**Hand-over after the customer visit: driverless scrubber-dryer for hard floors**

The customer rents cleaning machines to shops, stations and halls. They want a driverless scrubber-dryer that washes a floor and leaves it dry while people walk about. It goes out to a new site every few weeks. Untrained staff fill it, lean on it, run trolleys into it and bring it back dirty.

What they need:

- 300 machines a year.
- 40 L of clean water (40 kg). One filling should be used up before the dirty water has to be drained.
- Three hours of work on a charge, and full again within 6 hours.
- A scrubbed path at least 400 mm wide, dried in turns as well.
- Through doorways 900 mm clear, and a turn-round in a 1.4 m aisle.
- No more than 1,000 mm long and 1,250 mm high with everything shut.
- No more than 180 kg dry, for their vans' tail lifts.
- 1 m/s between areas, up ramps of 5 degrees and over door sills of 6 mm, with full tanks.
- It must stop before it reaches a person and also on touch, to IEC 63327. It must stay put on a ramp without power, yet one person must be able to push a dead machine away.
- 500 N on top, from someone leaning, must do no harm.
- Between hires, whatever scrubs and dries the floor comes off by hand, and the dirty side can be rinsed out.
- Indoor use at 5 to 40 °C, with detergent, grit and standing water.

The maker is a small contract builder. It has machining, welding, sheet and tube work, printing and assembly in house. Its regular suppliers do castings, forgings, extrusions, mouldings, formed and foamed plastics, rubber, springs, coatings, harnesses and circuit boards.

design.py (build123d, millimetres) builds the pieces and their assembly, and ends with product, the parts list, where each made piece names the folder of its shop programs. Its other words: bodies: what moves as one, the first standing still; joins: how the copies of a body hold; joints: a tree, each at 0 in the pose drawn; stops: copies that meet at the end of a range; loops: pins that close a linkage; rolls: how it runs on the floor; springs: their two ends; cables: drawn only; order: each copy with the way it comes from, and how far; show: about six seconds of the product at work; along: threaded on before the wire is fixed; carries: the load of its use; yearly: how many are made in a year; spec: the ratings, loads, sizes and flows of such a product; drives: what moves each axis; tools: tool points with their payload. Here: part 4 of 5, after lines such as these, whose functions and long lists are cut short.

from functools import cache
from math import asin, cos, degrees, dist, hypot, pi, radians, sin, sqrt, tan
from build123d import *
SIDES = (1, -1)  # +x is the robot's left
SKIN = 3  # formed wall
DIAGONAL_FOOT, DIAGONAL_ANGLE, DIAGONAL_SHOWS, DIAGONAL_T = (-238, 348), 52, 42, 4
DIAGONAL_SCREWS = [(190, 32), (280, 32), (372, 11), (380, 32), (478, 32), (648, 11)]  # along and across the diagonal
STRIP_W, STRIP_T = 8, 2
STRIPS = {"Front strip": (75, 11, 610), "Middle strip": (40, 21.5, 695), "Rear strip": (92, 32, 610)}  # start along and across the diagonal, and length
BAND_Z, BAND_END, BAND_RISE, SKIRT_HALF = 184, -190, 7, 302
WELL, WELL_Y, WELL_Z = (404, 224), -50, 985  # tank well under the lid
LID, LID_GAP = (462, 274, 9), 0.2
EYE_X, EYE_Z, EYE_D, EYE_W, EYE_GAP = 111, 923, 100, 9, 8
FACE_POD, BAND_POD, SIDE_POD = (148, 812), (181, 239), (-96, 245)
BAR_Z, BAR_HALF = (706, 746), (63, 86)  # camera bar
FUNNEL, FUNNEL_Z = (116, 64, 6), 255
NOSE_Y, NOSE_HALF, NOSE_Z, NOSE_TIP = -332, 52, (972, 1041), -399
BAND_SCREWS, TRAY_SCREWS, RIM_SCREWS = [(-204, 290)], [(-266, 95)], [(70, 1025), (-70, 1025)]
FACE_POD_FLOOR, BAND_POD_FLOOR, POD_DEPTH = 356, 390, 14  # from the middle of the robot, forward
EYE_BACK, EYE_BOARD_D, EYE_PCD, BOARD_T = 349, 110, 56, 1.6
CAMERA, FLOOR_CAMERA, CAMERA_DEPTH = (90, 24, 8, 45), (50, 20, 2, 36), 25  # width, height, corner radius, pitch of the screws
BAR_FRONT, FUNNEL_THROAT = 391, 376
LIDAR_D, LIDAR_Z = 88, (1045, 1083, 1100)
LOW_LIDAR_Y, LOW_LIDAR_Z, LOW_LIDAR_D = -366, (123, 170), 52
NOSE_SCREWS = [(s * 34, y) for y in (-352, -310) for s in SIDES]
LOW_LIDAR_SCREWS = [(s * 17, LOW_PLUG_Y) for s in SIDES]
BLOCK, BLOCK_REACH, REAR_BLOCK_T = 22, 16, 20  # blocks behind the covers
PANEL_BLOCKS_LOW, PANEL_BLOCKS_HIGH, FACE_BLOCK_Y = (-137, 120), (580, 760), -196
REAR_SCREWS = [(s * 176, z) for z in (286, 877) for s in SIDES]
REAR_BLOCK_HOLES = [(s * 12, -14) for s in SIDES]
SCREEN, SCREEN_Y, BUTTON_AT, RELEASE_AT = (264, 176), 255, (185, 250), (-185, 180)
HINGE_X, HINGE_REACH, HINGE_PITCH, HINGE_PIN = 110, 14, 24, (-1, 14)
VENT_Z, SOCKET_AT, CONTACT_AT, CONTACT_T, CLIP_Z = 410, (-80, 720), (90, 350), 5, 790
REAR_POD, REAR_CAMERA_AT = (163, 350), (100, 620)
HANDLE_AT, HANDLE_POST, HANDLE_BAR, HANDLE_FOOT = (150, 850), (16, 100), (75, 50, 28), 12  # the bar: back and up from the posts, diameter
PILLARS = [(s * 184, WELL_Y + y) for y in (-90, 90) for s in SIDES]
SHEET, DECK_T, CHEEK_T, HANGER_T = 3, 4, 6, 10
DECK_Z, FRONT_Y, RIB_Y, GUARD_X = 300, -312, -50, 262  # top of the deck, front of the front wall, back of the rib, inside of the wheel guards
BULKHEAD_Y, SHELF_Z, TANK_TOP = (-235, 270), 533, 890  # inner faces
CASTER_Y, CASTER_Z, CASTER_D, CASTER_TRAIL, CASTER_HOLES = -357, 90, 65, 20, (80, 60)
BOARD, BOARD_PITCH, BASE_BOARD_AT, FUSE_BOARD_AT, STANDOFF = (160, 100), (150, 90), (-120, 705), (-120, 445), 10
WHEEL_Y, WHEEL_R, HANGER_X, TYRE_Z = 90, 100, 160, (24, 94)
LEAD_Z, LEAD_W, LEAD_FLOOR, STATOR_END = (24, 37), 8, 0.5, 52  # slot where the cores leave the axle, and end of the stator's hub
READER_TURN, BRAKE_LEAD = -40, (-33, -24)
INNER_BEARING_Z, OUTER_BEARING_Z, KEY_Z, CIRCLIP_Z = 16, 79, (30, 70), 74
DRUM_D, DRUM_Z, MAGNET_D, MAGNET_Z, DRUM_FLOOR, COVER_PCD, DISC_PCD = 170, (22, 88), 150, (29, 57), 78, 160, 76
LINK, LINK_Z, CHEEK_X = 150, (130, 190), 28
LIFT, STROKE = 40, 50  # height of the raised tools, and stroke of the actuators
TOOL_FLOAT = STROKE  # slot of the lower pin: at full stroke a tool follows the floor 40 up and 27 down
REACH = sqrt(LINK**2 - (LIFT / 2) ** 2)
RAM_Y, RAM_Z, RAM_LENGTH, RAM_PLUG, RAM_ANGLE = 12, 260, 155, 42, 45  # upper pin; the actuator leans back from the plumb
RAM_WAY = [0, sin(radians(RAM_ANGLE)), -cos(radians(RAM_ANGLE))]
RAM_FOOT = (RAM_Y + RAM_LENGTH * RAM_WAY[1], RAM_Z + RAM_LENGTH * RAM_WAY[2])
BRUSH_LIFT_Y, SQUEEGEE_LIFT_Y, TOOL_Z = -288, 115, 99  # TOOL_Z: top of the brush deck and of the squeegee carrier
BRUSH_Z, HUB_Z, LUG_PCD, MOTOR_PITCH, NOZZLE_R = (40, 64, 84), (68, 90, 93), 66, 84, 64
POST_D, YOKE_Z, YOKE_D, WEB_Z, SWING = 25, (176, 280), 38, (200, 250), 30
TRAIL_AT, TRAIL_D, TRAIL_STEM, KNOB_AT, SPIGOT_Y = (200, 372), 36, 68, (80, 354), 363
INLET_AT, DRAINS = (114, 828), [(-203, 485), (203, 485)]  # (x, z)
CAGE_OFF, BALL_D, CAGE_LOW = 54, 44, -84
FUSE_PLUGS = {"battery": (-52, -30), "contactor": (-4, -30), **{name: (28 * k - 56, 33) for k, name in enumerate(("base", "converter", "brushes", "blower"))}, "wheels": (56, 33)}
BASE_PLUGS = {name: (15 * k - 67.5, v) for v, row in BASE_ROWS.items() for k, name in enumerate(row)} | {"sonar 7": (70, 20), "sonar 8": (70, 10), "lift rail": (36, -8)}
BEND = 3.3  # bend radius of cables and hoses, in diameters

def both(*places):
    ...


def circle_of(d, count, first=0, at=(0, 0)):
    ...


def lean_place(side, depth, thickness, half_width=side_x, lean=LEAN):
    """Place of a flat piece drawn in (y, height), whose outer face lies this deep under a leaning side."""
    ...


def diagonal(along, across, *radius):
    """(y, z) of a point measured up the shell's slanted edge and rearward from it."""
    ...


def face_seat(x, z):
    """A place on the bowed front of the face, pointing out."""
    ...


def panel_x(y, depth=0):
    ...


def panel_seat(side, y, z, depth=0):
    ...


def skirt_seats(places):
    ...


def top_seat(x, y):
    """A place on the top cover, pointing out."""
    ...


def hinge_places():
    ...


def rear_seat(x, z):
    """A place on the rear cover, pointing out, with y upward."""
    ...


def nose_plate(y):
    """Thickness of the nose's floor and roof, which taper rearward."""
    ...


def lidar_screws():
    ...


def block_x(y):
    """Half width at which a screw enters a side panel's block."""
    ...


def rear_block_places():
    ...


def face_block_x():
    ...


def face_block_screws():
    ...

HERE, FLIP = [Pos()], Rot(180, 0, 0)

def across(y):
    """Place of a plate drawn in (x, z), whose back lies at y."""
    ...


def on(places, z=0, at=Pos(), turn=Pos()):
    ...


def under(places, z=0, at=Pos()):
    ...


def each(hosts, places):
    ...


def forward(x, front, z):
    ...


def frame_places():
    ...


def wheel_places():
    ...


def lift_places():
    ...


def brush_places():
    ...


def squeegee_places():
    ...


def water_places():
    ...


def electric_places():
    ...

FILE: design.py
def sensor_places():
    eyes = [forward(s * EYE_X, EYE_BACK - BOARD_T, EYE_Z) for s in SIDES]
    cameras = [forward(0, BAR_FRONT, sum(BAR_Z) / 2), forward(0, FUNNEL_THROAT, FUNNEL_Z)]
    side_pods = [panel_seat(s, 0, 0) * Pos(s * SIDE_POD[0], SIDE_POD[1]) for s in SIDES]
    rear_pods, rear_camera = [rear_seat(*at) for at in both(REAR_POD)], rear_seat(*REAR_CAMERA_AT)
    return {
        **dict.fromkeys(("Nose", "Lidar base", "Lidar mount", "Low lidar", "Left eye", "Right eye", "Left face pod", "Right face pod", "Left band pod", "Right band pod",
                         "Camera bezel", "Funnel", "Bumper", "Tape switch"), HERE),
        "Lidar window": [Pos(0, NOSE_Y, LIDAR_Z[0])], "Lidar cap": [Pos(0, NOSE_Y, LIDAR_Z[1])],
        "Lidar screw": [Pos(x, y, NOSE_Z[1] - nose_plate(y)) * FLIP for x, y in lidar_screws()], "Nose nut": [Pos(x, y, NOSE_Z[0] + nose_plate(y)) for x, y in NOSE_SCREWS],
        "Nose screw": under(NOSE_SCREWS, NOSE_Z[0] - SHEET), "Low lidar screw": on(LOW_LIDAR_SCREWS, BAND_Z + SHEET),
        "Eye board": eyes, "Eye screw": each(eyes, under(circle_of(EYE_PCD, 3, 90))),
        "Camera": cameras[:1], "Floor camera": cameras[1:], "Side pod": each(side_pods, [Rot(-90, 0, 0)]),
        "Camera screw": [screw for at, size in zip(cameras, (CAMERA, FLOOR_CAMERA)) for screw in under(both((size[3] / 2, 0)), -CAMERA_DEPTH - 2.5, at)],
        "Sonar": [forward(x, floor - POD_DEPTH, z) for at, floor in ((FACE_POD, FACE_POD_FLOOR), (BAND_POD, BAND_POD_FLOOR)) for x, z in both(at)] + each(side_pods, [Pos(0, 0, -POD_DEPTH - SKIN)]),
        "Rear pod": each(rear_pods, [Rot(-90, 0, 0)]), "Rear sonar": each(rear_pods, [Pos(0, 0, -POD_DEPTH - SKIN)]),
        "Rear camera": [rear_camera * Pos(0, 0, CAMERA_DEPTH)], "Rear camera screw": under(both((CAMERA[3] / 2, 0)), -SKIN, rear_camera),
    }


def cover_places():
    def blocks(s, places):
        return [Pos(s * panel_x(y, SKIN), y, z) * Rot(0, 90 - 90 * s, 0) for y, z in places]

    low, high = [(y, DECK_Z + BLOCK / 2) for y in PANEL_BLOCKS_LOW], [(BULKHEAD_Y[1] - BLOCK / 2, z) for z in PANEL_BLOCKS_HIGH]
    stop, key, release = [[top_seat(*at)] for at in [*both(BUTTON_AT), RELEASE_AT]]
    handle_y = BULKHEAD_Y[1] + HANDLE_POST[1]
    contacts, clips, socket = [rear_seat(*at) for at in both(CONTACT_AT)], [rear_seat(x, CLIP_Z) for x, _ in DRAINS], rear_seat(*SOCKET_AT)
    base_holes, leaf_holes = both((HINGE_PITCH / 2, -HINGE_REACH)), both((HINGE_PITCH / 2, 2 * HINGE_REACH))
    return {
        **dict.fromkeys(("Face", "Front shell", "Left panel", "Right panel", "Sensor band", "Slot tray", "Top cover", "Rear cover"), HERE),
        "Diagonal band": [lean_place(s, SKIN, DIAGONAL_T) for s in SIDES],
        **{name: [lean_place(s, SKIN - STRIP_T, STRIP_T) * Pos(*diagonal(u, v)) * Rot(0, 0, DIAGONAL_ANGLE) for s in SIDES] for name, (u, v, _) in STRIPS.items()},
        "Diagonal screw": [lean_place(s, SKIN - STRIP_T, 0) * Pos(*diagonal(*at)) * Rot(90 - 90 * s, 0, 0) for s in SIDES for at in DIAGONAL_SCREWS],
        "Band screw": skirt_seats(BAND_SCREWS), "Tray screw": skirt_seats(TRAY_SCREWS),
        "Panel block": [at for s in SIDES for at in blocks(s, low + high)],
        "Panel screw": under(both(*[(block_x(y), y) for y, _ in low]), DECK_Z - DECK_T) + under(both(*[(block_x(y), z) for y, z in high]), 0, across(BULKHEAD_Y[1] + SHEET)),
        "Face block": [Pos(s * face_block_x(), FACE_BLOCK_Y, TANK_TOP + SHEET) * Rot(0, 0, 90 - 90 * s) for s in SIDES], "Face screw": on(face_block_screws(), TANK_TOP + SHEET + 7),
        "Top screw": on(PILLARS, WELL_Z), "Rim screw": [face_seat(*at) for at in RIM_SCREWS], "Screen": [top_seat(0, SCREEN_Y)],
        "Stop button": stop, "Stop contacts": stop, "Key switch": key, "Key contacts": key, "Release switch": release, "Release contacts": release,
        "Handle": [Pos(0, handle_y, HANDLE_AT[1])], "Handle screw": under(both(HANDLE_AT), 0, across(handle_y + HANDLE_FOOT)),
        "Lid": [top_seat(0, WELL_Y)], "Hinge base": hinge_places(), "Hinge leaf": hinge_places(),
        "Hinge screw": each(hinge_places(), on(base_holes, 3)), "Nut plate": each(hinge_places(), under([(0, -HINGE_REACH)], -SKIN)),
        "Lid screw": each(hinge_places(), on(leaf_holes, LID[2] + 3)), "Lid nut": each(hinge_places(), under(leaf_holes, LID[2] - SKIN)),
        "Rear block": rear_block_places(), "Rear block screw": each(rear_block_places(), under(REAR_BLOCK_HOLES, -REAR_BLOCK_T / 2)), "Rear screw": [rear_seat(*at) for at in REAR_SCREWS],
        "Charge socket": [socket], "Socket nut": [socket * Pos(0, 0, -SKIN) * FLIP], "Dock contact": contacts, "Contact screw": each(contacts, under(both((15, 0)), -SKIN)),
        **{name: each(contacts, [Rot(0, 180, 0) * Pos(0, 0, z)])
           for name, z in (("Contact post", 0), ("Contact lug", STANDOFF), ("Terminal washer", STANDOFF + 1), ("Terminal screw", STANDOFF + 2.2))},
        "Hose clip": clips, "Clip screw": each(clips, [Pos(0, 0, -SKIN) * FLIP]),
    }


AT = frame_places() | wheel_places() | lift_places() | brush_places() | squeegee_places() | water_places() | electric_places() | sensor_places() | cover_places()


# ---------------------------------------------------------------- pieces


def made(folder, material, finish):
    return {"folder": folder, "material": material, "finish": finish}


def bought(name, **more):
    return {"bought": name, **more}


def unit(name, finish, material, grams, *threads):
    return bought(name, finish=finish, material=material, grams=grams, **({"threads": list(threads)} if threads else {}))


def tapped(d, places, start, end, male=False):
    pitch = {3: 0.5, 4: 0.7, 5: 0.8, 6: 1, 8: 1.25}.get(d, 1.5)
    return [{"male": male, "d": d, "pitch": pitch, "from": [x, y, start], "to": [x, y, end]} for x, y in places]


STEEL, ANODISED, PRINTED = ("mild steel S235", "#323234 paint"), ("aluminium 6061-T6", "#2a2a2c anodised"), ("PA12", "#1c1c1e plastic")
STAINLESS, COATED, TURNED = ("stainless steel 304", "stainless steel"), ("stainless steel 304", "#3a3a3c paint"), ("stainless steel 303", "stainless steel")
WHITE, GREY, BLACK, YELLOW = ("ABS", "#f2f2f4 paint"), ("ABS", "#3c3c3e plastic"), ("ABS", "#1c1c1e plastic"), ("ABS", "#ecd018 plastic")
HUB_MOTOR = "frameless outer-rotor motor 150 x 26, 24 V 250 W, 12 N m, with Hall sensors"
BRAKE = "slim spring-applied holding brake 24 V 15 W, 16 N m"
ENCODER = "magnetic ring encoder 5 V, 4096 steps"
CASTER = "twin-wheel swivel castor 65, plate 100 x 80, 120 kg"
ACTUATOR = "electric linear actuator 24 V 25 W, 500 N, 12 mm/s, stroke 50, self-locking, with end switches"
GEARMOTOR = "brushless planetary gear motor 24 V 150 W, 18 to 1, 180 rpm, with Hall sensors"
BRUSH = "disc brush 230 with steel plate, magnetic three-lug drive"
TRAIL = "fixed castor 36 with M8 stem"
LIDAR = "3D lidar 12 V 8 W, 360 degrees, 40 m, Ethernet"
STOP = "emergency stop switch 24 V 3 A, two NC contacts, for hole 22"
KEY = "key switch 24 V 3 A, on and off, for hole 22"
RELEASE = "selector switch 24 V 3 A, drive and push, for hole 22"
EDGE = "self-adhesive hollow safety edge 15 x 17, EPDM, with tape switch 24 V, end resistor and end caps"
WASTE = "elbow drain fitting M20 with hose barb"
HINGE = "offset torque hinge 40 wide, 1.2 N m, for M4"
DEPTH_CAMERA = unit("stereo depth camera, USB 5 V 2 W", "#3c3c3e paint", "aluminium", 75, *tapped(3, both((CAMERA[3] / 2, 0)), -CAMERA_DEPTH, 7 - CAMERA_DEPTH))

PIECES = {
    # frame
    "Deck": made("deck", *STEEL),
    "Front wall": made("front_wall", *STEEL),
    "Cross rib": made("cross_rib", *STEEL),
    "Hanger": made("hanger", *STEEL),
    "Gusset": made("gusset", *STEEL),
    "Wheel guard": made("wheel_guard", *STEEL),
    "Side post": made("side_post", *STEEL),
    "Caster plate": made("caster_plate", *STEEL),
    "Tray rib": made("tray_rib", *STEEL),
    "Slot roof": made("slot_roof", *STEEL),
    "Frame cheek": made("frame_cheek", *STEEL),
    "Front bulkhead": made("front_bulkhead", *STEEL),
    "Rear bulkhead": made("rear_bulkhead", *STEEL),
    "Side frame": made("side_frame", *STEEL),
    "Shelf": made("shelf", *STEEL),
    "Post plate": made("post_plate", *STEEL),
    "Tip leg": made("tip_leg", *STEEL),
    "Tip roller": made("tip_roller", "acetal (POM)", "#3a3a3c plastic"),
    "Tip screw": unit("shoulder screw 10 x 20, M8, ISO 7379, 12.9", "blackened steel", "steel", 27, *tapped(8, [(0, 0)], 0, -13, True)),
    "Handle post": made("handle_post", *STEEL),
    "Handle web": made("handle_web", *STEEL),
    "Battery bearer": made("battery_bearer", *STEEL),
    "Deck nut": bought("CLINCH M6"),
    "Unit nut": bought("CLINCH M4"),
    "Rear nut": bought("CLINCH M4"),
    "Ledge nut": bought("CLINCH M5"),
    "Hold-down": made("hold_down", *STEEL),
    "Pillar": made("pillar", *STEEL),
    "Hold-down screw": bought("ISO7380 M5x8"),
    "Hold-down nut": bought("CLINCH M5"),
    "Face nut": bought("CLINCH M4"),
    "Tank pad": unit("self-adhesive EPDM foam tape 20 x 6, 400 long", "black rubber", "foam", 7),
    "Battery tray": made("battery_tray", *STEEL),
    "Battery stop": made("battery_stop", *STEEL),
    "Battery tray screw": bought("ISO7380 M6x14"),
    "Battery strap": made("battery_strap", *STEEL),
    "Battery strap screw": bought("ISO7380 M6x10"),
    # drive wheels and caster
    "Axle": made("axle", "steel C45", "blackened steel"),
    "Drum": made("drum", *ANODISED),
    "Hub cover": made("hub_cover", *ANODISED),
    "Tyre": made("tyre", "rubber NR", "#303032 rubber"),
    "Stator": unit(HUB_MOTOR, "copper", "steel", 1900),
    "Magnet ring": unit(HUB_MOTOR, "steel", "steel", 580),
    "Brake": unit(BRAKE, "blackened steel", "steel", 1400),
    "Brake disc": unit(BRAKE, "steel", "steel", 260, *tapped(4, circle_of(DISC_PCD, 3), DRUM_FLOOR, CIRCLIP_Z)),
    "Encoder reader": unit(ENCODER, "black plastic", "PA6", 8),
    "Encoder ring": unit(ENCODER, "dark grey plastic", "steel", 14),
    "Axle key": unit("round-ended shaft key 6 x 6, 40 long", "steel", "steel", 11),
    "Circlip": unit("circlip for shaft 20, 1.2 thick", "blackened steel", "spring steel", 1.3),
    "Shaft seal": unit("rotary shaft seal 25 x 40 x 7, type AS, nbr", "black rubber", "rubber NBR", 9),
    "Cover bearing inner": bought("BEARING 6004"),
    "Cover bearing outer": bought("BEARING 6004"),
    "Drum bearing inner": bought("BEARING 6003"),
    "Drum bearing outer": bought("BEARING 6003"),
    "Hub cover screw": bought("ISO4762 M4x16"),
    "Brake disc screw": bought("ISO7380 M4x14"),
    "Axle washer": bought("ISO7089 M16"),
    "Axle nut": bought("ISO10511 M16x1.5"),
    "Axle sleeve": unit("sealing grommet for bore 10 and cable 8.5", "black rubber", "rubber EPDM", 0.5),
    "Caster top": unit(CASTER, "zinc steel", "steel", 330),
    "Caster fork": unit(CASTER, "#3a3a3c paint", "steel", 320),
    "Caster wheel": unit(CASTER, "#3a3a3c plastic", "PA6", 90),
    "Caster screw": bought("ISO7380 M8x20"),
    "Caster nut": bought("ISO7040 M8"),
    # lifts
    "Tool cheek": made("tool_cheek", *STAINLESS),
    "Link": made("link", *STEEL),
    "Link tie": made("link_tie", *STEEL),
    "Link bush": unit("polymer flange bush 10/12, 7 long", "grey plastic", "PA6", 0.6),
    "Pivot pin": made("pivot_pin", *TURNED),
    "Pivot clip": bought("DIN6799 8"),
    "Actuator": unit(ACTUATOR, "aluminium", "aluminium", 720),
    "Actuator rod": unit(ACTUATOR, "stainless steel", "steel", 120),
    "Actuator pin": made("actuator_pin", *TURNED),
    "Actuator clip": bought("DIN6799 6"),
    "Actuator spacer": made("actuator_spacer", "acetal (POM)", "white plastic"),
    # brush deck
    "Brush deck": made("brush_deck", *STAINLESS),
    "Deck rim": made("deck_rim", *STAINLESS),
    "Curtain": made("curtain", "rubber EPDM", "black rubber"),
    "Curtain washer": unit("large or penny washer ISO7093 M4, 12 x 1, stainless steel", "stainless steel", "stainless steel", 0.8),
    "Curtain screw": bought("ISO7380 M4x12", material="stainless steel", finish="stainless steel"),
    "Curtain nut": bought("ISO10511 M4", material="stainless steel", finish="stainless steel"),
    "Brush motor": unit(GEARMOTOR, "black paint", "steel", 4600),
    "Brush shaft": unit(GEARMOTOR, "steel", "steel", 90, *tapped(6, [(0, 0)], HUB_Z[0] + 0.5, 86)),
    "Brush motor screw": bought("ISO4762 M6x20", material="stainless steel", finish="stainless steel"),
    "Brush motor nut": bought("ISO7040 M6", material="stainless steel", finish="stainless steel"),
    "Brush hub": made("brush_hub", *TURNED),
    "Drive lug": bought("ISO4762 M5x6", material="stainless steel", finish="stainless steel"),
    "Hub washer": unit("large or penny washer ISO7093 M6, 18 x 1.6, stainless steel", "stainless steel", "stainless steel", 2.8),
    "Hub screw": bought("ISO7380 M6x16", material="stainless steel", finish="stainless steel"),
    "Brush plate": unit(BRUSH, "zinc steel", "steel", 69),
    "Brush block": unit(BRUSH, "black plastic", "PP", 680),
    "Brush magnet": bought("MAGNET 15x5"),
    "Nozzle": unit("hose barb 8 with M8 thread", "brass", "brass", 12, *tapped(8, [(0, 0)], 0, -9, True)),
    "Nozzle nut": bought("ISO4035 M8", material="stainless steel", finish="stainless steel"),
    # squeegee
    "Swing post": made("swing_post", *TURNED),
    "Post screw": bought("ISO7380 M8x20"),
    "Swing stop": made("swing_stop", *STEEL),
    "Yoke tube": made("yoke_tube", *STEEL),
    "Yoke web": made("yoke_web", *STEEL),
    "Yoke cheek": made("yoke_cheek", *STEEL),
    "Yoke tail": made("yoke_tail", *STEEL),
    "Centring spring": made("centring_spring", *STAINLESS),
    "Yoke bush": unit("polymer flange bush 25/28, 21.5 long", "grey plastic", "PA6", 4.5),
    "Yoke washer": unit("shaft end washer 8.4 x 35 x 3, zinc steel", "zinc steel", "steel", 21),
    "Yoke screw": bought("ISO4762 M8x16"),
    "Carrier": made("carrier", *STAINLESS),
    "Bar top": made("bar_top", *COATED),
    "Bar front": made("bar_front", *COATED),
    "Bar rear": made("bar_rear", *COATED),
    "Spigot": made("spigot", *COATED),
    "Roller boss": made("roller_boss", *COATED),
    "Bar nut": bought("CLINCH M6", material="stainless steel", finish="stainless steel"),
    "Bar knob": unit("star knob 32, M6x12 stud, DIN 6336", "black plastic", "PA6", 16, *tapped(6, [(0, 0)], 0, -12, True)),
    "Front blade": made("front_blade", "rubber NR", "#d9b916 rubber"),
    "Rear blade": made("rear_blade", "rubber NR", "#d9b916 rubber"),
    "Front strap": made("front_strap", *COATED),
    "Rear strap": made("rear_strap", *COATED),
    "Blade screw": bought("ISO7380 M4x10", material="stainless steel", finish="stainless steel"),
    "Guard roller": made("guard_roller", "acetal (POM)", "#5a5a5c plastic"),
    "Roller screw": unit("shoulder screw 8 x 16, M6, ISO 7379, 12.9", "blackened steel", "steel", 14, *tapped(6, [(0, 0)], 0, -11, True)),
    "Trail fork": unit(TRAIL, "zinc steel", "steel", 55, *tapped(8, [(0, 0)], TRAIL_STEM, TRAIL_D / 2 + 7, True)),
    "Trail wheel": unit(TRAIL, "grey plastic", "PA6", 16),
    "Trail nut": bought("ISO4035 M8"),
    "Trail lock nut": bought("ISO4032 M8"),
    "Trail knob": unit("star knob 40, M8 threaded bush, DIN 6336", "black plastic", "PA6", 24, *tapped(8, [(0, 0)], 0, 14)),
    # water and vacuum
    "Clean tank": made("clean_tank", "HDPE", "#dfe6ea plastic"),
    "Recovery tank": made("recovery_tank", "HDPE", "#8a9096 plastic"),
    "Filler cap": made("filler_cap", "HDPE", "blue plastic"),
    "Recovery cap": made("recovery_cap", *BLACK),
    "Cap gasket": made("cap_gasket", "foam", "black rubber"),
    "Cap knob": unit("star knob 32, M6x12 stud, DIN 6336", "black plastic", "PA6", 16, *tapped(6, [(0, 0)], 0, -12, True)),
    "Cap nut": bought("ISO7040 M6", material="stainless steel", finish="stainless steel"),
    "Filler collar": made("filler_collar", "rubber EPDM", "black rubber"),
    "Recovery collar": made("recovery_collar", "rubber EPDM", "black rubber"),
    "Well drain": unit(WASTE, "black plastic", "PP", 15, *tapped(20, [(0, 0)], -SKIN, -17)),
    "Drain flange": unit(WASTE, "black plastic", "PP", 2.5, *tapped(20, [(0, 0)], 0, -13, True)),
    "Drain seal": unit("push-in tank seal for pipe 25", "black rubber", "rubber EPDM", 8),
    "Pipe seal": unit("push-in tank seal for pipe 40", "black rubber", "rubber EPDM", 12),
    "Switch seal": unit("push-in tank seal for pipe 25", "black rubber", "rubber EPDM", 8),
    "Drain elbow": unit("push-in tank elbow 25 with hose barb 20", "black plastic", "PP", 32),
    "Drain hose": unit("drain hose 25 with screw plug", "black rubber", "rubber EPDM", 125),
    "Drain clamp": unit("hose clamp 25, 9 wide, stainless", "stainless steel", "stainless steel", 6),
    "Level switch": unit("float level switch 24 V, top entry, push-in head 25, stem 330", "white plastic", "PP", 45),
    "Full switch": unit("float level switch 24 V, top entry, push-in head 25, stem 95", "white plastic", "PP", 28),
    "Relief valve": unit("vacuum relief valve 7 kPa, push-in stem 25", "white plastic", "PP", 28),
    "Tank outlet": unit("spin-weld tank outlet with hose barb 9", "white plastic", "HDPE", 8),
    "Standpipe": made("standpipe", "PVC", "grey plastic"),
    "Inlet pipe": made("inlet_pipe", "PVC", "grey plastic"),
    "Inlet elbow": unit("hose cuff 40, elbow 90 degrees", "black rubber", "rubber EPDM", 48),
    "Inlet clamp": unit("hose clamp 46, 9 wide, stainless", "stainless steel", "stainless steel", 11),
    "Float cage": made("float_cage", *PRINTED),
    "Float ball": unit("float ball 44, wall 6", "white plastic", "PP", 25),
    "Cage screw": bought("ISO4762 M4x60", material="stainless steel", finish="stainless steel"),
    "Cage nut": bought("ISO10511 M4", material="stainless steel", finish="stainless steel"),
    "Basket": made("basket", "PP", "yellow plastic"),
    "Blower": unit("brushless two-stage bypass vacuum blower 24 V 400 W, 14 kPa, with its driver", "zinc steel", "steel", 2100),
    "Blower gasket": made("blower_gasket", "rubber EPDM", "black rubber"),
    "Blower stud": bought("STUD M5x20"),
    "Blower spacer": unit("steel spacer sleeve 10 x 5.3, 3 long", "zinc steel", "steel", 1.3),
    "Blower nut": bought("ISO7040 M5"),
    "Muffler": unit("exhaust silencer 38 with elbow, push-on", "black rubber", "rubber EPDM", 190),
    "Pump": unit("diaphragm pump 24 V 20 W, 2 L/min", "black plastic", "PP", 600),
    "Valve": unit("solenoid water valve 24 V 5 W, normally closed", "black plastic", "PP", 160),
    "Strainer": unit("water strainer with screw bowl, 80 mesh, with shut-off cock and foot", "white plastic", "PP", 140),
    "Hose tee": unit("barbed hose Y piece 9, with foot", "white plastic", "PP", 14),
    "Pump screw": bought("ISO7380 M4x10"),
    # electrics
    "Battery": unit("LiFePO4 battery 25.6 V 100 Ah with 100 A protection board, thermistor and 80 A fuse", "#27425f paint", "steel", 21000),
    "Computer": unit("fanless navigation computer 12 V 40 W with IMU, CAN, WLAN and ignition input", "black anodised aluminium", "aluminium", 1300),
    "Motor driver": unit("dual brushless servo driver 24 V, 2 x 15 A, 30 A peak, CAN, two brake outputs with release input", "black anodised aluminium", "aluminium", 430),
    "Converter": unit("DC-DC converter 24 V to 12 V 10 A", "aluminium", "aluminium", 280),
    "Contactor": unit("sealed DC contactor 100 A, coil 24 V", "black plastic", "PA6", 220),
    "Safety relay": unit("two-channel safety relay 24 V with inputs for safety edge and scanner", "yellow plastic", "PC", 180),
    "Charge guard": unit("ideal diode module 30 V 50 A with 30 A fuse", "aluminium", "aluminium", 150),
    "Standby pack": unit("buffer module 24 V 2 A, 0.8 Ah NiMH, with charger and fuse", "grey plastic", "PC", 380),
    "Unit screw": bought("ISO7380 M4x8"),
    "Base board": made("base_board", "FR4", "green"),
    "Fuse board": made("fuse_board", "FR4", "green"),
    "Grommet": unit("cable grommet for hole 16, plate 4", "black rubber", "rubber EPDM", 1.6),
    "Rib grommet": unit("cable grommet for hole 30, plate 4", "black rubber", "rubber EPDM", 3.8),
    "Ledge grommet": unit("cable grommet for hole 22, plate 3", "black rubber", "rubber EPDM", 2),
    "Hose grommet": unit("cable grommet for hole 22, plate 4", "black rubber", "rubber EPDM", 2),
    "Deck trim": unit("grommet strip for plate 4, cut to length", "black rubber", "rubber EPDM", 9),
    "Bulkhead trim": unit("grommet strip for plate 3, cut to length", "black rubber", "rubber EPDM", 10),
    "Standoff": unit("brass board standoff M3, 10 high, with stud", "brass", "brass", 2, *tapped(3, [(0, 0)], 0, -6, True), *tapped(3, [(0, 0)], STANDOFF, 3)),
    "Board screw": bought("ISO7380 M3x6"),
    # sensors and their housings
    "Nose": made("nose", "ABS", "#28282a plastic"),
    "Nose screw": bought("ISO7380 M4x14"),
    "Nose nut": bought("ISO10511 M4"),
    "Lidar base": unit(LIDAR, "black anodised aluminium", "aluminium", 320, *tapped(4, lidar_screws(), NOSE_Z[1], NOSE_Z[1] + 8)),
    "Lidar window": unit(LIDAR, "#0b63a8 plastic", "PC", 60),
    "Lidar cap": unit(LIDAR, "aluminium", "aluminium", 120),
    "Lidar screw": bought("ISO7380 M4x10"),
    "Lidar mount": made("lidar_mount", "PA12", "#48484a paint"),
    "Low lidar": unit("2D lidar 12 V 3 W, 270 degrees, 10 m, Ethernet, two protective-field outputs", "#343436 plastic", "aluminium", 170, *tapped(4, LOW_LIDAR_SCREWS, LOW_LIDAR_Z[1], LOW_LIDAR_Z[1] - 10)),
    "Low lidar screw": bought("ISO7380 M4x25"),
    "Left eye": made("left_eye", "resin", "#fff3a0 plastic"),
    "Right eye": made("right_eye", "resin", "#fff3a0 plastic"),
    "Eye board": made("eye_board", "FR4", "white"),
    "Eye screw": bought("TAPPING 2.9x9.5"),
    "Left face pod": made("left_face_pod", *BLACK),
    "Right face pod": made("right_face_pod", *BLACK),
    "Left band pod": made("left_band_pod", *BLACK),
    "Right band pod": made("right_band_pod", *BLACK),
    "Side pod": made("side_pod", "ABS", "#f2f2f4 plastic"),
    "Sonar": unit("twin ultrasonic ranger 5 V, 3 m, sealed", "#1c1c1e plastic", "ABS", 25),
    "Rear pod": made("side_pod", *GREY),
    "Rear sonar": unit("twin ultrasonic ranger 5 V, 3 m, sealed", "#1c1c1e plastic", "ABS", 25),
    "Camera bezel": made("camera_bezel", *PRINTED),
    "Funnel": made("funnel", "ABS", "#48484a plastic"),
    "Camera": DEPTH_CAMERA,
    "Rear camera": DEPTH_CAMERA,
    "Floor camera": unit("short-range stereo camera, USB 5 V 1.5 W", "#6a6a6c paint", "aluminium", 50, *tapped(3, both((FLOOR_CAMERA[3] / 2, 0)), -CAMERA_DEPTH, 7 - CAMERA_DEPTH)),
    "Camera screw": bought("ISO7380 M3x8"),
    "Rear camera screw": bought("ISO7380 M3x8"),
    "Bumper": unit(EDGE, "#2c2c2e rubber", "rubber EPDM", 110),
    "Tape switch": unit(EDGE, "#2c2c2e rubber", "rubber", 15),
    # covers
    "Face": made("face", "PC", "#101012 plastic"),
    "Front shell": made("front_shell", *WHITE),
    "Left panel": made("left_panel", *WHITE),
    "Right panel": made("right_panel", *WHITE),
    "Sensor band": made("sensor_band", *GREY),
    "Slot tray": made("slot_tray", *GREY),
    "Rear cover": made("rear_cover", *GREY),
    "Diagonal band": made("diagonal_band", *GREY),
    "Top cover": made("top_cover", *BLACK),
    "Lid": made("lid", *BLACK),
    "Front strip": made("front_strip", *YELLOW),
    "Middle strip": made("middle_strip", *YELLOW),
    "Rear strip": made("rear_strip", *YELLOW),
    "Diagonal screw": bought("ISO7380 M3x10"),
    "Band screw": bought("ISO7380 M4x8"),
    "Tray screw": bought("ISO7380 M4x8"),
    "Panel block": made("panel_block", *BLACK),
    "Panel screw": bought("TAPPING 4.2x16"),
    "Face block": made("face_block", *PRINTED),
    "Face screw": bought("ISO7380 M4x12"),
    "Top screw": bought("ISO7380 M5x12", material="stainless steel", finish="stainless steel"),
    "Rim screw": bought("TAPPING 2.9x9.5", finish="blackened steel"),
    "Screen": unit("10.1 inch touch screen 12 V 8 W, front IP65, with adhesive gasket", "black plastic", "glass", 650),
    "Stop button": unit(STOP, "red plastic", "PA6", 35, *tapped(22, [(0, 0)], 0, -13, True)),
    "Stop contacts": unit(STOP, "black plastic", "PA6", 35, *tapped(22, [(0, 0)], -SKIN, -13)),
    "Key switch": unit(KEY, "chrome", "zinc", 50, *tapped(22, [(0, 0)], 0, -13, True)),
    "Key contacts": unit(KEY, "black plastic", "PA6", 35, *tapped(22, [(0, 0)], -SKIN, -13)),
    "Release switch": unit(RELEASE, "black plastic", "PA6", 25, *tapped(22, [(0, 0)], 0, -13, True)),
    "Release contacts": unit(RELEASE, "black plastic", "PA6", 35, *tapped(22, [(0, 0)], -SKIN, -13)),
    "Handle": unit("cranked tubular machine handle 28, 300 between holes, for M8", "black anodised aluminium", "aluminium", 480),
    "Handle screw": bought("ISO7380 M8x25", material="stainless steel", finish="stainless steel"),
    "Hinge base": unit(HINGE, "black paint", "zinc", 22),
    "Hinge leaf": unit(HINGE, "black paint", "zinc", 28),
    "Hinge screw": bought("ISO7380 M4x10"),
    "Nut plate": made("nut_plate", *STAINLESS),
    "Lid screw": bought("ISO7380 M4x12"),
    "Lid nut": bought("ISO10511 M4"),
    "Rear block": made("rear_block", *BLACK),
    "Rear block screw": bought("ISO7380 M4x25"),
    "Rear screw": bought("TAPPING 4.2x16", finish="blackened steel"),
    "Charge socket": unit("charging socket 30 V 30 A, M24, with rubber cap", "black plastic", "PA6", 40, *tapped(24, [(0, 0)], 0, -16, True)),
    "Socket nut": unit("thin panel nut M24x1.5, hexagon 30", "brass", "brass", 11, *tapped(24, [(0, 0)], 0, 4)),
    "Dock contact": made("dock_contact", "brass C260", "nickel"),
    "Contact screw": bought("ISO7380 M5x8"),
    "Contact post": unit("brass standoff M5, 10 high, with stud", "brass", "brass", 7, *tapped(5, [(0, 0)], 0, -CONTACT_T, True), *tapped(5, [(0, 0)], STANDOFF, 1.5)),
    "Contact lug": unit("crimp ring lug M5, 6 mm2", "nickel", "copper", 2.5),
    "Terminal washer": unit("conical spring washer DIN 6796 M5, 11 x 1.2", "zinc steel", "spring steel", 0.7),
    "Terminal screw": bought("ISO7380 M5x8"),
    "Hose clip": made("hose_clip", *PRINTED),
    "Clip screw": bought("TAPPING 4.2x13"),
}


# ---------------------------------------------------------------- bodies, joins and joints

LEFT, RIGHT, REAR, FRONT, ABOVE, BELOW = [1, 0, 0], [-1, 0, 0], [0, 1, 0], [0, -1, 0], [0, 0, 1], [0, 0, -1]
HANDS = ("left", "right")
LIFTS = [("brush", "frame", "brush deck", BRUSH_LIFT_Y), ("squeegee", "yoke", "squeegee", SQUEEGEE_LIFT_Y)]  # name, what carries it, what it carries
FLOAT_RISE = -3 - sqrt((BALL_D / 2) ** 2 - 17**2) - (CAGE_LOW + 8 + BALL_D / 2)


def copies(names, share=0, shares=1):
    """All copies of these pieces, or one of several equal shares of them."""
    return [f"{name}-{k + 1}" for name in names.split(", ") for k in range(len(AT[name])) if k * shares // len(AT[name]) == share]


def spot(name, k=0, at=(0, 0, 0)):
    """Where a point of a copy lies in the robot."""
    return [round(v, 3) for v in (AT[name][k] * Pos(*at)).position]


def axis_of(at, sense=1):
    return [round(sense * v, 5) + 0.0 for v in Plane(at).z_dir]


def bodies():
    found = {"frame": ["Deck-1"], "caster": ["Caster fork-1"], "float": ["Float ball-1"], "lid": copies("Lid, Hinge leaf, Lid screw, Lid nut"),
             "yoke": copies("Yoke tube, Yoke web, Yoke cheek, Yoke tail, Yoke bush"),
             "brush deck": copies("Brush deck, Deck rim, Curtain, Curtain washer, Curtain screw, Curtain nut, Brush motor, Brush motor screw, Brush motor nut, Nozzle, Nozzle nut"),
             "squeegee": copies("Carrier, Bar top, Bar front, Bar rear, Spigot, Roller boss, Bar nut, Bar knob, Front blade, Rear blade, Front strap, Rear strap, "
                                "Blade screw, Roller screw, Trail fork, Trail nut, Trail lock nut, Trail knob")}
    for k, hand in enumerate(HANDS):
        found[f"{hand} wheel"] = copies("Drum, Hub cover, Tyre, Magnet ring, Brake disc, Encoder ring, Shaft seal, Cover bearing outer, Drum bearing outer, Hub cover screw, Brake disc screw", k, 2)
        found[f"{hand} brush"] = copies("Brush shaft, Brush hub, Drive lug, Hub washer, Hub screw, Brush block, Brush plate, Brush magnet", k, 2)
        found |= {f"{hand} {name.lower()}": copies(name, k, 2) for name in ("Caster wheel", "Guard roller", "Trail wheel", "Tip roller")}
    for k, (lift, base, tool, _) in enumerate(LIFTS):
        found[f"{lift} actuator"] = copies("Actuator", k, 2)
        found[f"{lift} rod"] = copies("Actuator rod", k, 2)
        found[f"{lift} pin"] = copies("Actuator pin, Actuator clip, Actuator spacer", 2 * k + 1, 4)
        found[base] += copies("Actuator pin, Actuator clip, Actuator spacer", 2 * k, 4)
        found[tool] += copies("Tool cheek", k, 2)
        for n, level in enumerate(("lower", "upper"), 2 * k):
            found[f"{lift} {level} links"] = copies("Link, Link tie, Link bush", n, 4)
            found[base] += copies("Pivot pin, Pivot clip", 2 * n, 8)
            found[tool] += copies("Pivot pin, Pivot clip", 2 * n + 1, 8)
    return found


def joined(names, hosts, kind, *share):
    """Joins the copies of each piece to those of its hosts, spread evenly over them."""
    hosts = copies(hosts)
    return [[copy, hosts[k * len(hosts) // len(some)], kind] for name in names.split(", ") for some in [copies(name, *share)] for k, copy in enumerate(some)]


def joins():
    table = [
        ("Front wall, Cross rib, Hanger, Gusset, Wheel guard, Side post, Frame cheek, Front bulkhead, Rear bulkhead, Post plate, Swing stop, Tip leg, Battery bearer", "Deck", "weld"),
        ("Tip leg", "Gusset", "weld"), ("Handle post, Handle web", "Rear bulkhead", "weld"), ("Handle web", "Handle post", "weld"),
        ("Front bulkhead, Rear bulkhead", "Shelf", "weld"), ("Blower stud", "Shelf", "press"), ("Deck nut", "Deck", "press"), ("Unit nut", "Front bulkhead", "press"),
        ("Rear nut, Ledge nut", "Rear bulkhead", "press"), ("Hold-down nut, Face nut", "Hold-down", "press"), ("Tank pad", "Hold-down", "glue"),
        ("Caster plate, Tray rib, Slot roof, Frame cheek", "Front wall", "weld"), ("Tray rib", "Caster plate", "weld"), ("Hanger, Frame cheek", "Cross rib", "weld"),
        ("Hanger, Wheel guard", "Gusset", "weld"), ("Side frame", "Front bulkhead", "weld"), ("Side frame, Wheel guard", "Rear bulkhead", "weld"), ("Pillar", "Hold-down", "weld"),
        ("Cover bearing inner, Drum bearing inner", "Axle", "press"), ("Cover bearing outer, Shaft seal", "Hub cover", "press"), ("Drum bearing outer", "Drum", "press"),
        ("Tyre, Magnet ring", "Drum", "glue"), ("Encoder ring", "Hub cover", "glue"), ("Encoder reader", "Stator", "glue"), ("Circlip", "Axle", "snap"),
        ("Link", "Link tie", "weld"), ("Link bush", "Link", "press"), ("Tool cheek", "Brush deck, Carrier", "weld"), ("Deck rim", "Brush deck", "weld"),
        ("Brush magnet", "Brush hub", "glue"), ("Brush magnet", "Brush plate", "magnet"),
        ("Yoke web, Yoke tail", "Yoke tube", "weld"), ("Yoke cheek", "Yoke tail", "weld"), ("Yoke bush", "Yoke tube", "press"),
        ("Bar front, Bar rear, Spigot, Roller boss", "Bar top", "weld"), ("Bar nut", "Bar top", "press"),
        ("Tank outlet", "Clean tank", "weld"), ("Float cage", "Standpipe", "glue"), ("Drain clamp", "Drain hose", "clamp"), ("Inlet clamp", "Inlet elbow", "clamp"),
        ("Filler cap", "Clean tank", "rests"), ("Basket, Cap gasket", "Recovery tank", "rests"), ("Cap gasket", "Recovery cap", "glue"), ("Filler collar, Recovery collar", "Top cover", "glue"),
        ("Rear pod", "Rear cover", "glue"), ("Rear sonar", "Rear pod", "glue"),
        ("Left eye, Right eye, Left face pod, Right face pod, Camera bezel, Face block", "Face", "glue"), ("Left band pod, Right band pod, Funnel", "Sensor band", "glue"),
        ("Sonar", "Left face pod, Right face pod, Left band pod, Right band pod, Side pod", "glue"), ("Side pod, Panel block", "Left panel, Right panel", "glue"),
        ("Bumper", "Slot tray", "glue"), ("Diagonal band", "Front shell", "glue"), ("Front strip, Middle strip, Rear strip", "Diagonal band", "glue"), ("Screen, Nut plate", "Top cover", "glue"),
        # The rest is rubber that grips by its stretch or squeeze and is pulled off by hand
        ("Drain seal", "Clean tank, Recovery tank", "press"), ("Pipe seal", "Recovery tank, Rear cover", "press"), ("Pipe seal", "Inlet pipe, Standpipe", "press", 0, 2),
        ("Switch seal", "Clean tank, Recovery tank, Recovery tank", "press"), ("Switch seal", "Level switch, Full switch, Relief valve", "press"),
        ("Drain seal, Drain hose", "Drain elbow", "press"), ("Inlet elbow", "Inlet pipe", "press"), ("Blower gasket", "Standpipe", "press"),
        ("Muffler", "Blower", "press"), ("Axle sleeve", "Axle", "press"),
    ]
    return [*[join for row in table for join in joined(*row)], *[[web, cheek, "weld"] for web in copies("Yoke web") for cheek in copies("Yoke cheek")]]


def hinge(moves, base, at, axis, **more):
    return {"name": moves, "type": "hinge", "on": base, "moves": moves, "at": at, "axis": axis, **more}


def joints():
    found = [hinge("caster", "frame", [0, CASTER_Y, 75], ABOVE),
             hinge("yoke", "frame", [0, 0, sum(YOKE_Z) / 2], ABOVE, name="squeegee swing", range=[-SWING, SWING]),
             hinge("lid", "frame", spot("Hinge base", 0, (0, *HINGE_PIN)), LEFT, range=[0, 100], holds_by=["Hinge base-1", "Hinge leaf-1"]),
             hinge("float", "frame", spot("Float ball"), ABOVE, type="slide", range=[0, FLOAT_RISE], holds_by="load")]
    for k, (lift, base, tool, y) in enumerate(LIFTS):
        found += [hinge(f"{lift} {level} links", base, [0, y, z], LEFT) for level, z in zip(("lower", "upper"), LINK_Z)]
        found += [hinge(tool, f"{lift} lower links", [0, y + REACH, LINK_Z[0] + LIFT / 2], LEFT), hinge(f"{lift} actuator", base, [0, y + RAM_Y, RAM_Z], LEFT),
                  hinge(f"{lift} rod", f"{lift} actuator", spot("Actuator", k, (0, 0, 100)), RAM_WAY, name=f"{lift} lift", type="slide", range=[0, STROKE], after={f"{lift} float.slide": 0}),
                  hinge(f"{lift} pin", tool, [0, y + RAM_FOOT[0], RAM_FOOT[1]], RAM_WAY, name=f"{lift} float", type="turn-slide", about=LEFT, range=[0, TOOL_FLOAT],
                        after={f"{lift} lift": STROKE}, holds_by="load")]  # the floor lifts the tool off its pin
    for k, hand in enumerate(HANDS):
        found += [hinge(f"{hand} wheel", "frame", spot("Axle", k, (0, 0, sum(TYRE_Z) / 2)), LEFT), hinge(f"{hand} caster wheel", "caster", spot("Caster wheel", k, (0, 0, 16)), LEFT),
                  hinge(f"{hand} brush", "brush deck", spot("Brush shaft", k, (0, 0, TOOL_Z + 12)), ABOVE), hinge(f"{hand} tip roller", "frame", spot("Tip roller", k, (0, 0, 10)), LEFT),
                  hinge(f"{hand} guard roller", "squeegee", spot("Guard roller", k, (0, 0, 10)), ABOVE), hinge(f"{hand} trail wheel", "squeegee", spot("Trail wheel", k), LEFT)]
    return found


def loops():
    return [{"between": between, "at": at, "axis": LEFT} for lift, _, tool, y in LIFTS
            for between, at in (([f"{lift} upper links", tool], [0, y + REACH, LINK_Z[1] + LIFT / 2]), ([f"{lift} rod", f"{lift} pin"], [0, y + RAM_FOOT[0], RAM_FOOT[1]]))]


def stops():
    found = [{"joint": "squeegee swing", "at": -s * SWING, "between": copies("Yoke cheek, Swing stop", k, 2)} for k, s in enumerate(SIDES)]
    found += [{"joint": f"{lift} float.slide", "at": at, "between": [f"Actuator pin-{2 * k + 2}", f"Tool cheek-{2 * k + 1}"]} for k, (lift, *_) in enumerate(LIFTS) for at in (0, TOOL_FLOAT)]
    return found + [{"joint": "float", "at": at, "between": ["Float ball-1", other]} for at, other in ((0, "Cage screw-1"), (FLOAT_RISE, "Float cage-1"))]


def drives():
    found = []
    for k, hand in enumerate(HANDS):
        found += [{"joint": f"{hand} wheel", "by": copies("Stator, Magnet ring", k, 2), "rated": 12, "peak": 30, "speed": 690, "brake": True},
                  {"joint": f"{hand} brush", "by": copies("Brush motor, Brush shaft", k, 2), "rated": 7, "peak": 14, "speed": 1080},
                  {"joint": f"{LIFTS[k][0]} lift", "by": copies("Actuator, Actuator rod", k, 2), "rated": 500, "peak": 600, "speed": 12}]
    return found


# ---------------------------------------------------------------- order of assembly


def put(names, way=None, travel=60, share=()):
    """One step for each piece; pieces linked by + go in together."""
    return [{"put": copies(name.replace(" + ", ", "), *share), **({"from": way, "travel": travel} if way else {})} for name in names.split(", ")]


def each_side(names, travel=60):
    return put(names, LEFT, travel, (0, 2)) + put(names, RIGHT, travel, (1, 2))


def along(names, share=(), travel=30, sense=1):
    """Steps for pieces that go in along their own axes."""
    steps = {}
    for copy in copies(names, *share):
        name, number = copy.rsplit("-", 1)
        steps.setdefault((name, *axis_of(AT[name][int(number) - 1], sense)), []).append(copy)
    return [{"put": some, "from": list(key[1:]), "travel": travel} for key, some in steps.items()]


def led(names, *path):
    """One step along several straight moves, from the pieces' place outward."""
    return [{"put": copies(names), "path": [list(move) for move in path]}]


def group(name, steps, way=None, travel=0, **more):
    return [{"group": name, "steps": steps}, {"put": [f"@{name}"], **({"from": way, "travel": travel} if way else {}), **more}]


def frame_steps():
    back_wall = put("Rear bulkhead") + along("Rear nut, Ledge nut") + put("Handle post, Handle web", REAR, 110)
    return [*put("Deck"), *along("Deck nut"), *put("Post plate, Battery bearer", ABOVE), *put("Front wall, Frame cheek, Cross rib, Hanger, Gusset, Swing stop, Tip leg, Wheel guard", BELOW, 180),
            *put("Caster plate, Slot roof", FRONT, 100), *led("Tray rib", (0, 0, 10), (0, -100, 0)), *group("mast", put("Front bulkhead") + along("Unit nut"), ABOVE, 60),
            *group("tank shelf", put("Shelf") + put("Blower stud", ABOVE), REAR, 100), *group("back wall", back_wall, REAR, 100),
            *each_side("Side post, Side frame"), *put("Rear block", REAR), *along("Rear block screw"), *along("Grommet, Rib grommet, Ledge grommet, Hose grommet", sense=-1), *along("Deck trim, Bulkhead trim"),
            *along("Tip roller, Tip screw", travel=40)]


def wheel_steps(k):
    one, (out, inward) = (k, 2), (LEFT, RIGHT)[::SIDES[k]]
    cover = put("Hub cover", share=one) + put("Shaft seal", inward, 20, one) + put("Cover bearing inner + Cover bearing outer, Encoder ring", out, 30, one)
    stator = put("Stator", share=one) + put("Encoder reader", inward, 20, one)
    drum = put("Drum", share=one) + put("Drum bearing inner + Drum bearing outer, Brake disc, Magnet ring", inward, 80, one) + put("Brake disc screw, Tyre", out, 80, one)
    wheel = [*put("Axle", share=one), *group(f"{HANDS[k]} hub cover", cover, out, 100), *put("Axle key", ABOVE, 20, one), *group(f"{HANDS[k]} stator", stator, out, 80),
             *put("Brake, Circlip", out, 60, one), *group(f"{HANDS[k]} drum", drum, out, 90), *along("Hub cover screw", one)]
    return group(f"{HANDS[k]} hub motor", wheel, BELOW, 200) + put("Axle washer, Axle nut, Axle sleeve", inward, 30, one)


def pin_steps(pin, clip, share, path=None):
    first = [{"put": copies(pin, *share), "path": path}] if path else put(pin, RIGHT, 95, share)
    return first + put(clip, [round(-v, 5) for v in Plane(AT[clip][share[0]]).x_dir], 14, share)

def lift_steps(k, tool, fittings=()):
    """A tool plate gets its links and its actuator on the bench, and is then pinned between the cheeks."""
    name = LIFTS[k][0]
    steps = tool + put("Tool cheek, Actuator + Actuator rod", ABOVE, 150, (k, 2)) + put("Actuator spacer", REAR, 120, (2 * k + 1, 4)) + pin_steps("Actuator pin", "Actuator clip", (2 * k + 1, 4))
    for n in (2 * k, 2 * k + 1):
        links = put("Link tie", share=(n, 4)) + put("Link", LEFT, 20, (2 * n, 8)) + put("Link", RIGHT, 20, (2 * n + 1, 8)) + along("Link bush", (n, 4), 15, -1)
        steps += group(f"{name} links {n % 2 + 1}", links, FRONT, 200) + pin_steps("Pivot pin", "Pivot clip", (2 * n + 1, 8))
    steps = group(f"{name} head", [*steps, *fittings], BELOW, 260)
    steps.append({"put": copies("Actuator spacer", 2 * k, 4), "path": [[0, -16, 0], [0, 0, -260]]})
    for n in (4 * k, 4 * k + 2):
        steps += pin_steps("Pivot pin", "Pivot clip", (n, 8))
    return steps + pin_steps("Actuator pin", "Actuator clip", (2 * k, 4), [[-90, 0, 0], [0, 140, 0], [-260, 0, 0]])


def brush_steps():
    fittings, brushes = each_side("Curtain", 260) + along("Curtain washer, Curtain screw, Curtain nut, Nozzle, Nozzle nut"), []
    for k, hand in enumerate(HANDS):
        one = (k, 2)
        fittings += put("Brush motor + Brush shaft, Brush motor screw", ABOVE, 200, one) + along("Brush motor nut", one)
        fittings += group(f"{hand} brush hub", put("Brush hub", share=one) + put("Drive lug, Brush magnet", BELOW, 30, one), BELOW, 60)
        brushes += put("Brush plate + Brush block", BELOW, 60, one)
    return lift_steps(0, put("Brush deck") + put("Deck rim", BELOW), fittings + along("Hub washer, Hub screw")) + brushes


def yoke_steps():
    yoke = put("Yoke tube") + put("Yoke web", ABOVE, 100) + each_side("Yoke cheek") + put("Yoke tail", BELOW) + along("Yoke bush", sense=-1) + lift_steps(1, put("Carrier"))
    return put("Swing post", BELOW) + along("Post screw") + group("squeegee arm", yoke, BELOW, 250) + along("Yoke washer, Yoke screw") + put("Centring spring", BELOW)


def squeegee_steps():
    bar = put("Bar top") + put("Bar front, Bar rear, Bar nut", BELOW) + put("Spigot, Roller boss, Guard roller, Roller screw", ABOVE)
    bar += put("Front blade, Rear blade, Front strap, Rear strap", BELOW) + along("Blade screw", travel=12)
    for k, hand in enumerate(HANDS):
        bar += group(f"{hand} trail caster", put("Trail fork + Trail wheel", share=(k, 2)) + put("Trail nut", ABOVE, 60, (k, 2)), BELOW, 100)
    return group("squeegee bar", bar + along("Trail lock nut, Trail knob", travel=50), REAR, 300) + along("Bar knob", travel=15)


def tank_steps():
    clean = put("Clean tank") + along("Tank outlet") + along("Drain seal", (0, 2))
    cage = put("Float cage") + put("Float ball", BELOW) + along("Cage screw, Cage nut", travel=70) + put("Standpipe", BELOW, 100)
    dirty = [*put("Recovery tank"), *along("Pipe seal", (0, 2)), *along("Drain seal", (1, 2))]
    return [*group("clean water tank", clean, ABOVE, 500), *group("recovery water tank", dirty, ABOVE, 500), *along("Switch seal, Level switch, Full switch, Relief valve", travel=350),
            *led("Drain elbow", (0, 0, -52), (0, 160, 0)), *put("Inlet pipe", REAR, 340), *group("float valve", cage, path=[[0, 0, 190], [0, 7, 0], [0, 0, 310]]), *put("Basket", ABOVE, 250),
            *group("tank clamp", put("Hold-down") + along("Hold-down nut, Face nut, Pillar, Tank pad"), ABOVE, 150), *along("Hold-down screw")]


def electric_steps():
    nose = put("Nose") + put("Lidar base + Lidar window + Lidar cap", ABOVE) + along("Lidar screw", travel=80)
    return [*put("Computer, Motor driver, Converter, Contactor, Safety relay, Standby pack", FRONT), *put("Charge guard", REAR, 100), *along("Unit screw, Standoff, Base board, Fuse board, Board screw"),
            *group("lidar nose", nose, ABOVE, 60), *along("Nose screw", travel=20), *led("Nose nut", (0, 0, 15), (0, 80, 0))]


def cover_steps():
    band = put("Sensor band") + put("Left band pod, Right band pod, Funnel", REAR) + put("Sonar", REAR, 40, (1, 3)) + put("Floor camera", FRONT, 90) + along("Camera screw", (1, 2))
    face = [*put("Face"), *put("Left eye, Right eye, Eye board, Eye screw, Left face pod, Right face pod, Face block", REAR), *put("Sonar", REAR, 40, (0, 3)),
            *put("Camera bezel, Camera", FRONT), *along("Camera screw", (0, 2))]
    lid = put("Lid") + put("Hinge base + Hinge leaf", ABOVE, 30, (0, 2)) + put("Hinge base + Hinge leaf", ABOVE, 30, (1, 2)) + along("Lid screw, Lid nut")
    top = put("Top cover") + along("Screen, Stop button, Key switch, Release switch, Nut plate, Drain flange") + along("Stop contacts, Key contacts, Release contacts, Well drain", sense=-1)
    shell = put("Front shell") + put("Diagonal band", RIGHT, 30, (0, 2)) + put("Diagonal band", LEFT, 30, (1, 2)) + each_side("Front strip, Middle strip, Rear strip")
    rear = put("Rear cover") + along("Charge socket, Socket nut, Dock contact, Contact screw, Contact post, Contact lug, Terminal washer, Terminal screw, Hose clip, Clip screw")
    rear += put("Rear pod", axis_of(AT["Rear sonar"][0], -1), 30) + along("Rear sonar", sense=-1) + along("Rear camera, Rear camera screw")
    steps = group("band", band, FRONT, 240) + group("bumper tray", put("Slot tray") + put("Bumper + Tape switch", FRONT, 200), FRONT, 220)
    steps += group("slot lidar", put("Low lidar") + put("Lidar mount", ABOVE), FRONT, 120) + along("Low lidar screw, Tray screw, Band screw", travel=200)
    for k, out in enumerate((LEFT, RIGHT)):
        panel = put(f"{HANDS[k].title()} panel") + put("Panel block, Side pod", axis_of(AT["Sonar"][4 + k], -1), 30, (k, 2)) + along("Sonar", (4 + k, 6), sense=-1)
        steps += group(f"{HANDS[k]} side", panel, out, 80)
    steps += along("Panel screw", travel=300) + group("head", face, FRONT, 240) + along("Face screw") + group("top", top, ABOVE, 220) + along("Top screw, Rim screw")
    steps += along("Filler collar, Recovery collar, Filler cap", travel=60) + group("tank cap", put("Recovery cap") + put("Cap gasket", BELOW, 20) + along("Cap knob, Cap nut"), ABOVE, 60)
    steps += group("hinged lid", lid, ABOVE, 40) + along("Hinge screw") + group("shell", shell, FRONT, 700) + along("Diagonal screw")
    steps += group("back", rear, REAR, 140) + put("Pipe seal", REAR, 60, (1, 2)) + along("Rear screw") + put("Handle, Handle screw", REAR, 100)
    for k, name in enumerate(("clean", "dirty")):  # the limp hoses are clamped on first, and then fed through the cover
        steps += group(f"{name} drain", put("Drain hose", share=(k, 2)) + put("Drain clamp", FRONT, 30, (k, 2)), REAR, 140)
    return steps + group("inlet cuff", put("Inlet elbow") + put("Inlet clamp", FRONT, 30), REAR, 140)


def supply_steps():
    """Under the shelf: the units come in through the open sides and back, and the driver through holes in shelf and deck."""
    return [*along("Blower spacer, Blower gasket"), *led("Blower", (0, 0, -25), (0, 158, 0), (400, 0, 0)), *along("Blower nut", travel=500), *led("Muffler", (21, 21, 0), (200, 0, 0)),
            *led("Battery strap", (0, 0, 2), (0, 340, 0)), *along("Battery strap screw", travel=260), *led("Hose tee", (0, 0, 5), (0, 100, 0), (-200, 0, 0)),
            *led("Pump, Valve", (0, 0, 5), (-200, 0, 0)), *along("Strainer", travel=130), {"put": copies("Pump screw")[:4], "path": [[0, 0, 90], [-200, 0, 0]]},
            {"put": copies("Pump screw")[4:8], "from": ABOVE, "travel": 600}, *along("Pump screw", (4, 5), 130)]


def battery_steps():
    """The battery slides in from the rear on its tray."""
    drawer = group("battery drawer", put("Battery tray") + put("Battery", ABOVE), path=[[0, 20, 0], [0, 0, 0.7], [0, 600, 0]])
    return drawer + put("Battery stop", REAR, 240) + along("Battery tray screw", travel=260)


def order():
    return [*frame_steps(), *supply_steps(), *yoke_steps(), *brush_steps(), *wheel_steps(0), *wheel_steps(1), *put("Caster top + Caster fork + Caster wheel, Caster screw", BELOW, 100),
            *along("Caster nut"), *battery_steps(), *tank_steps(), *electric_steps(), *cover_steps(), *squeegee_steps()]


# ---------------------------------------------------------------- harness and hoses


def cable(d, *route, finish="black rubber"):
    """Straight runs with round bends through points; a body's name in the route puts the points after it on that body."""
    points, body = [], "frame"
    for item in route:
        if isinstance(item, str):
            body = item
        else:
            points.append((body, Vector(*item)))
    ways = [(b - a).normalized() for (_, a), (_, b) in zip(points, points[1:])]
    through = [(*points[0], ways[0])]
    for (body, corner), a, b in zip(points[1:], ways, ways[1:]):
        back = max(BEND * d * tan(radians(a.get_angle(b)) / 2), d)
        through += [(body, corner - a * back, a), (body, corner + b * back, b)]
    through.append((*points[-1], ways[-1]))
    return {"d": d, "finish": finish, "through": [[body, [round(v, 1) for v in at], [round(v, 3) for v in way]] for body, at, way in through]}


def lead(end, lane, d=4):
    """From a plug on a board (x, z), or from a socket that points up or down (x, z, sense), forward into a lane."""
    x, z, *sense = end
    wall = BULKHEAD_Y[0] - SHEET
    if not sense:
        return [(x, wall - STANDOFF - BOARD_T, z), (x, lane, z)]
    out = z + sense[0] * (BEND * d + 2)
    return [(x, wall - 15, z), (x, wall - 15, out), (x, lane, out)]


def drop(end, lane, d, x, z):
    """A lead, and on along its lane to (x, z), in square runs where there is room for the bends."""
    route = lead(end, lane, d)
    x0, _, z0 = route[-1]
    return route + [(x, lane, z0)] * (min(abs(x - x0), abs(z - z0)) > 2 * BEND * d + 2) + [(x, lane, z)]


def patch(d, a, b, lane, finish="black rubber"):
    back = lead(b, lane, d)
    return cable(d, *drop(a, lane, d, back[-1][0], back[-1][2]), *back[-2::-1], finish=finish)


def fuse_plug(name, u=0):
    return (FUSE_BOARD_AT[0] + FUSE_PLUGS[name][0] + u, FUSE_BOARD_AT[1] + FUSE_PLUGS[name][1])


def base_plug(name):
    return (BASE_BOARD_AT[0] + BASE_PLUGS[name][0], BASE_BOARD_AT[1] + BASE_PLUGS[name][1])


def socket(device, u, sense):
    (x, z), (_, height), *_ = device
    return (x + u, z + sense * (height / 2 + 6), sense)


def hub_cores(k):
    """Inside the axle the jacket ends: three phases of 1.5 mm2, the brake's pair, and the cores of Hall sensors and encoder, all bedded in silicone where they leave the slot."""
    start, low, high, (x, y) = INNER_BEARING_Z, LEAD_Z[1] - 6.2, LEAD_Z[1] - 3, BRAKE_LEAD
    routes = [(2.4, [(1.7, v, start), (1.7, v, high), (-48, v, high)]) for v in (-2.5, 0, 2.5)]
    routes += [(3, [(-1.6, -1.6, start), (-1.6, -1.6, low), (x, -1.6, low), (x, y, low), (x, y, 46)]), (3, [(-1.6, 1.6, start), (-1.6, 1.6, low), (-35, 1.6, low), (-35, 15, low)])]
    return [cable(d, *[spot("Axle", k, at) for at in route]) for d, route in routes]
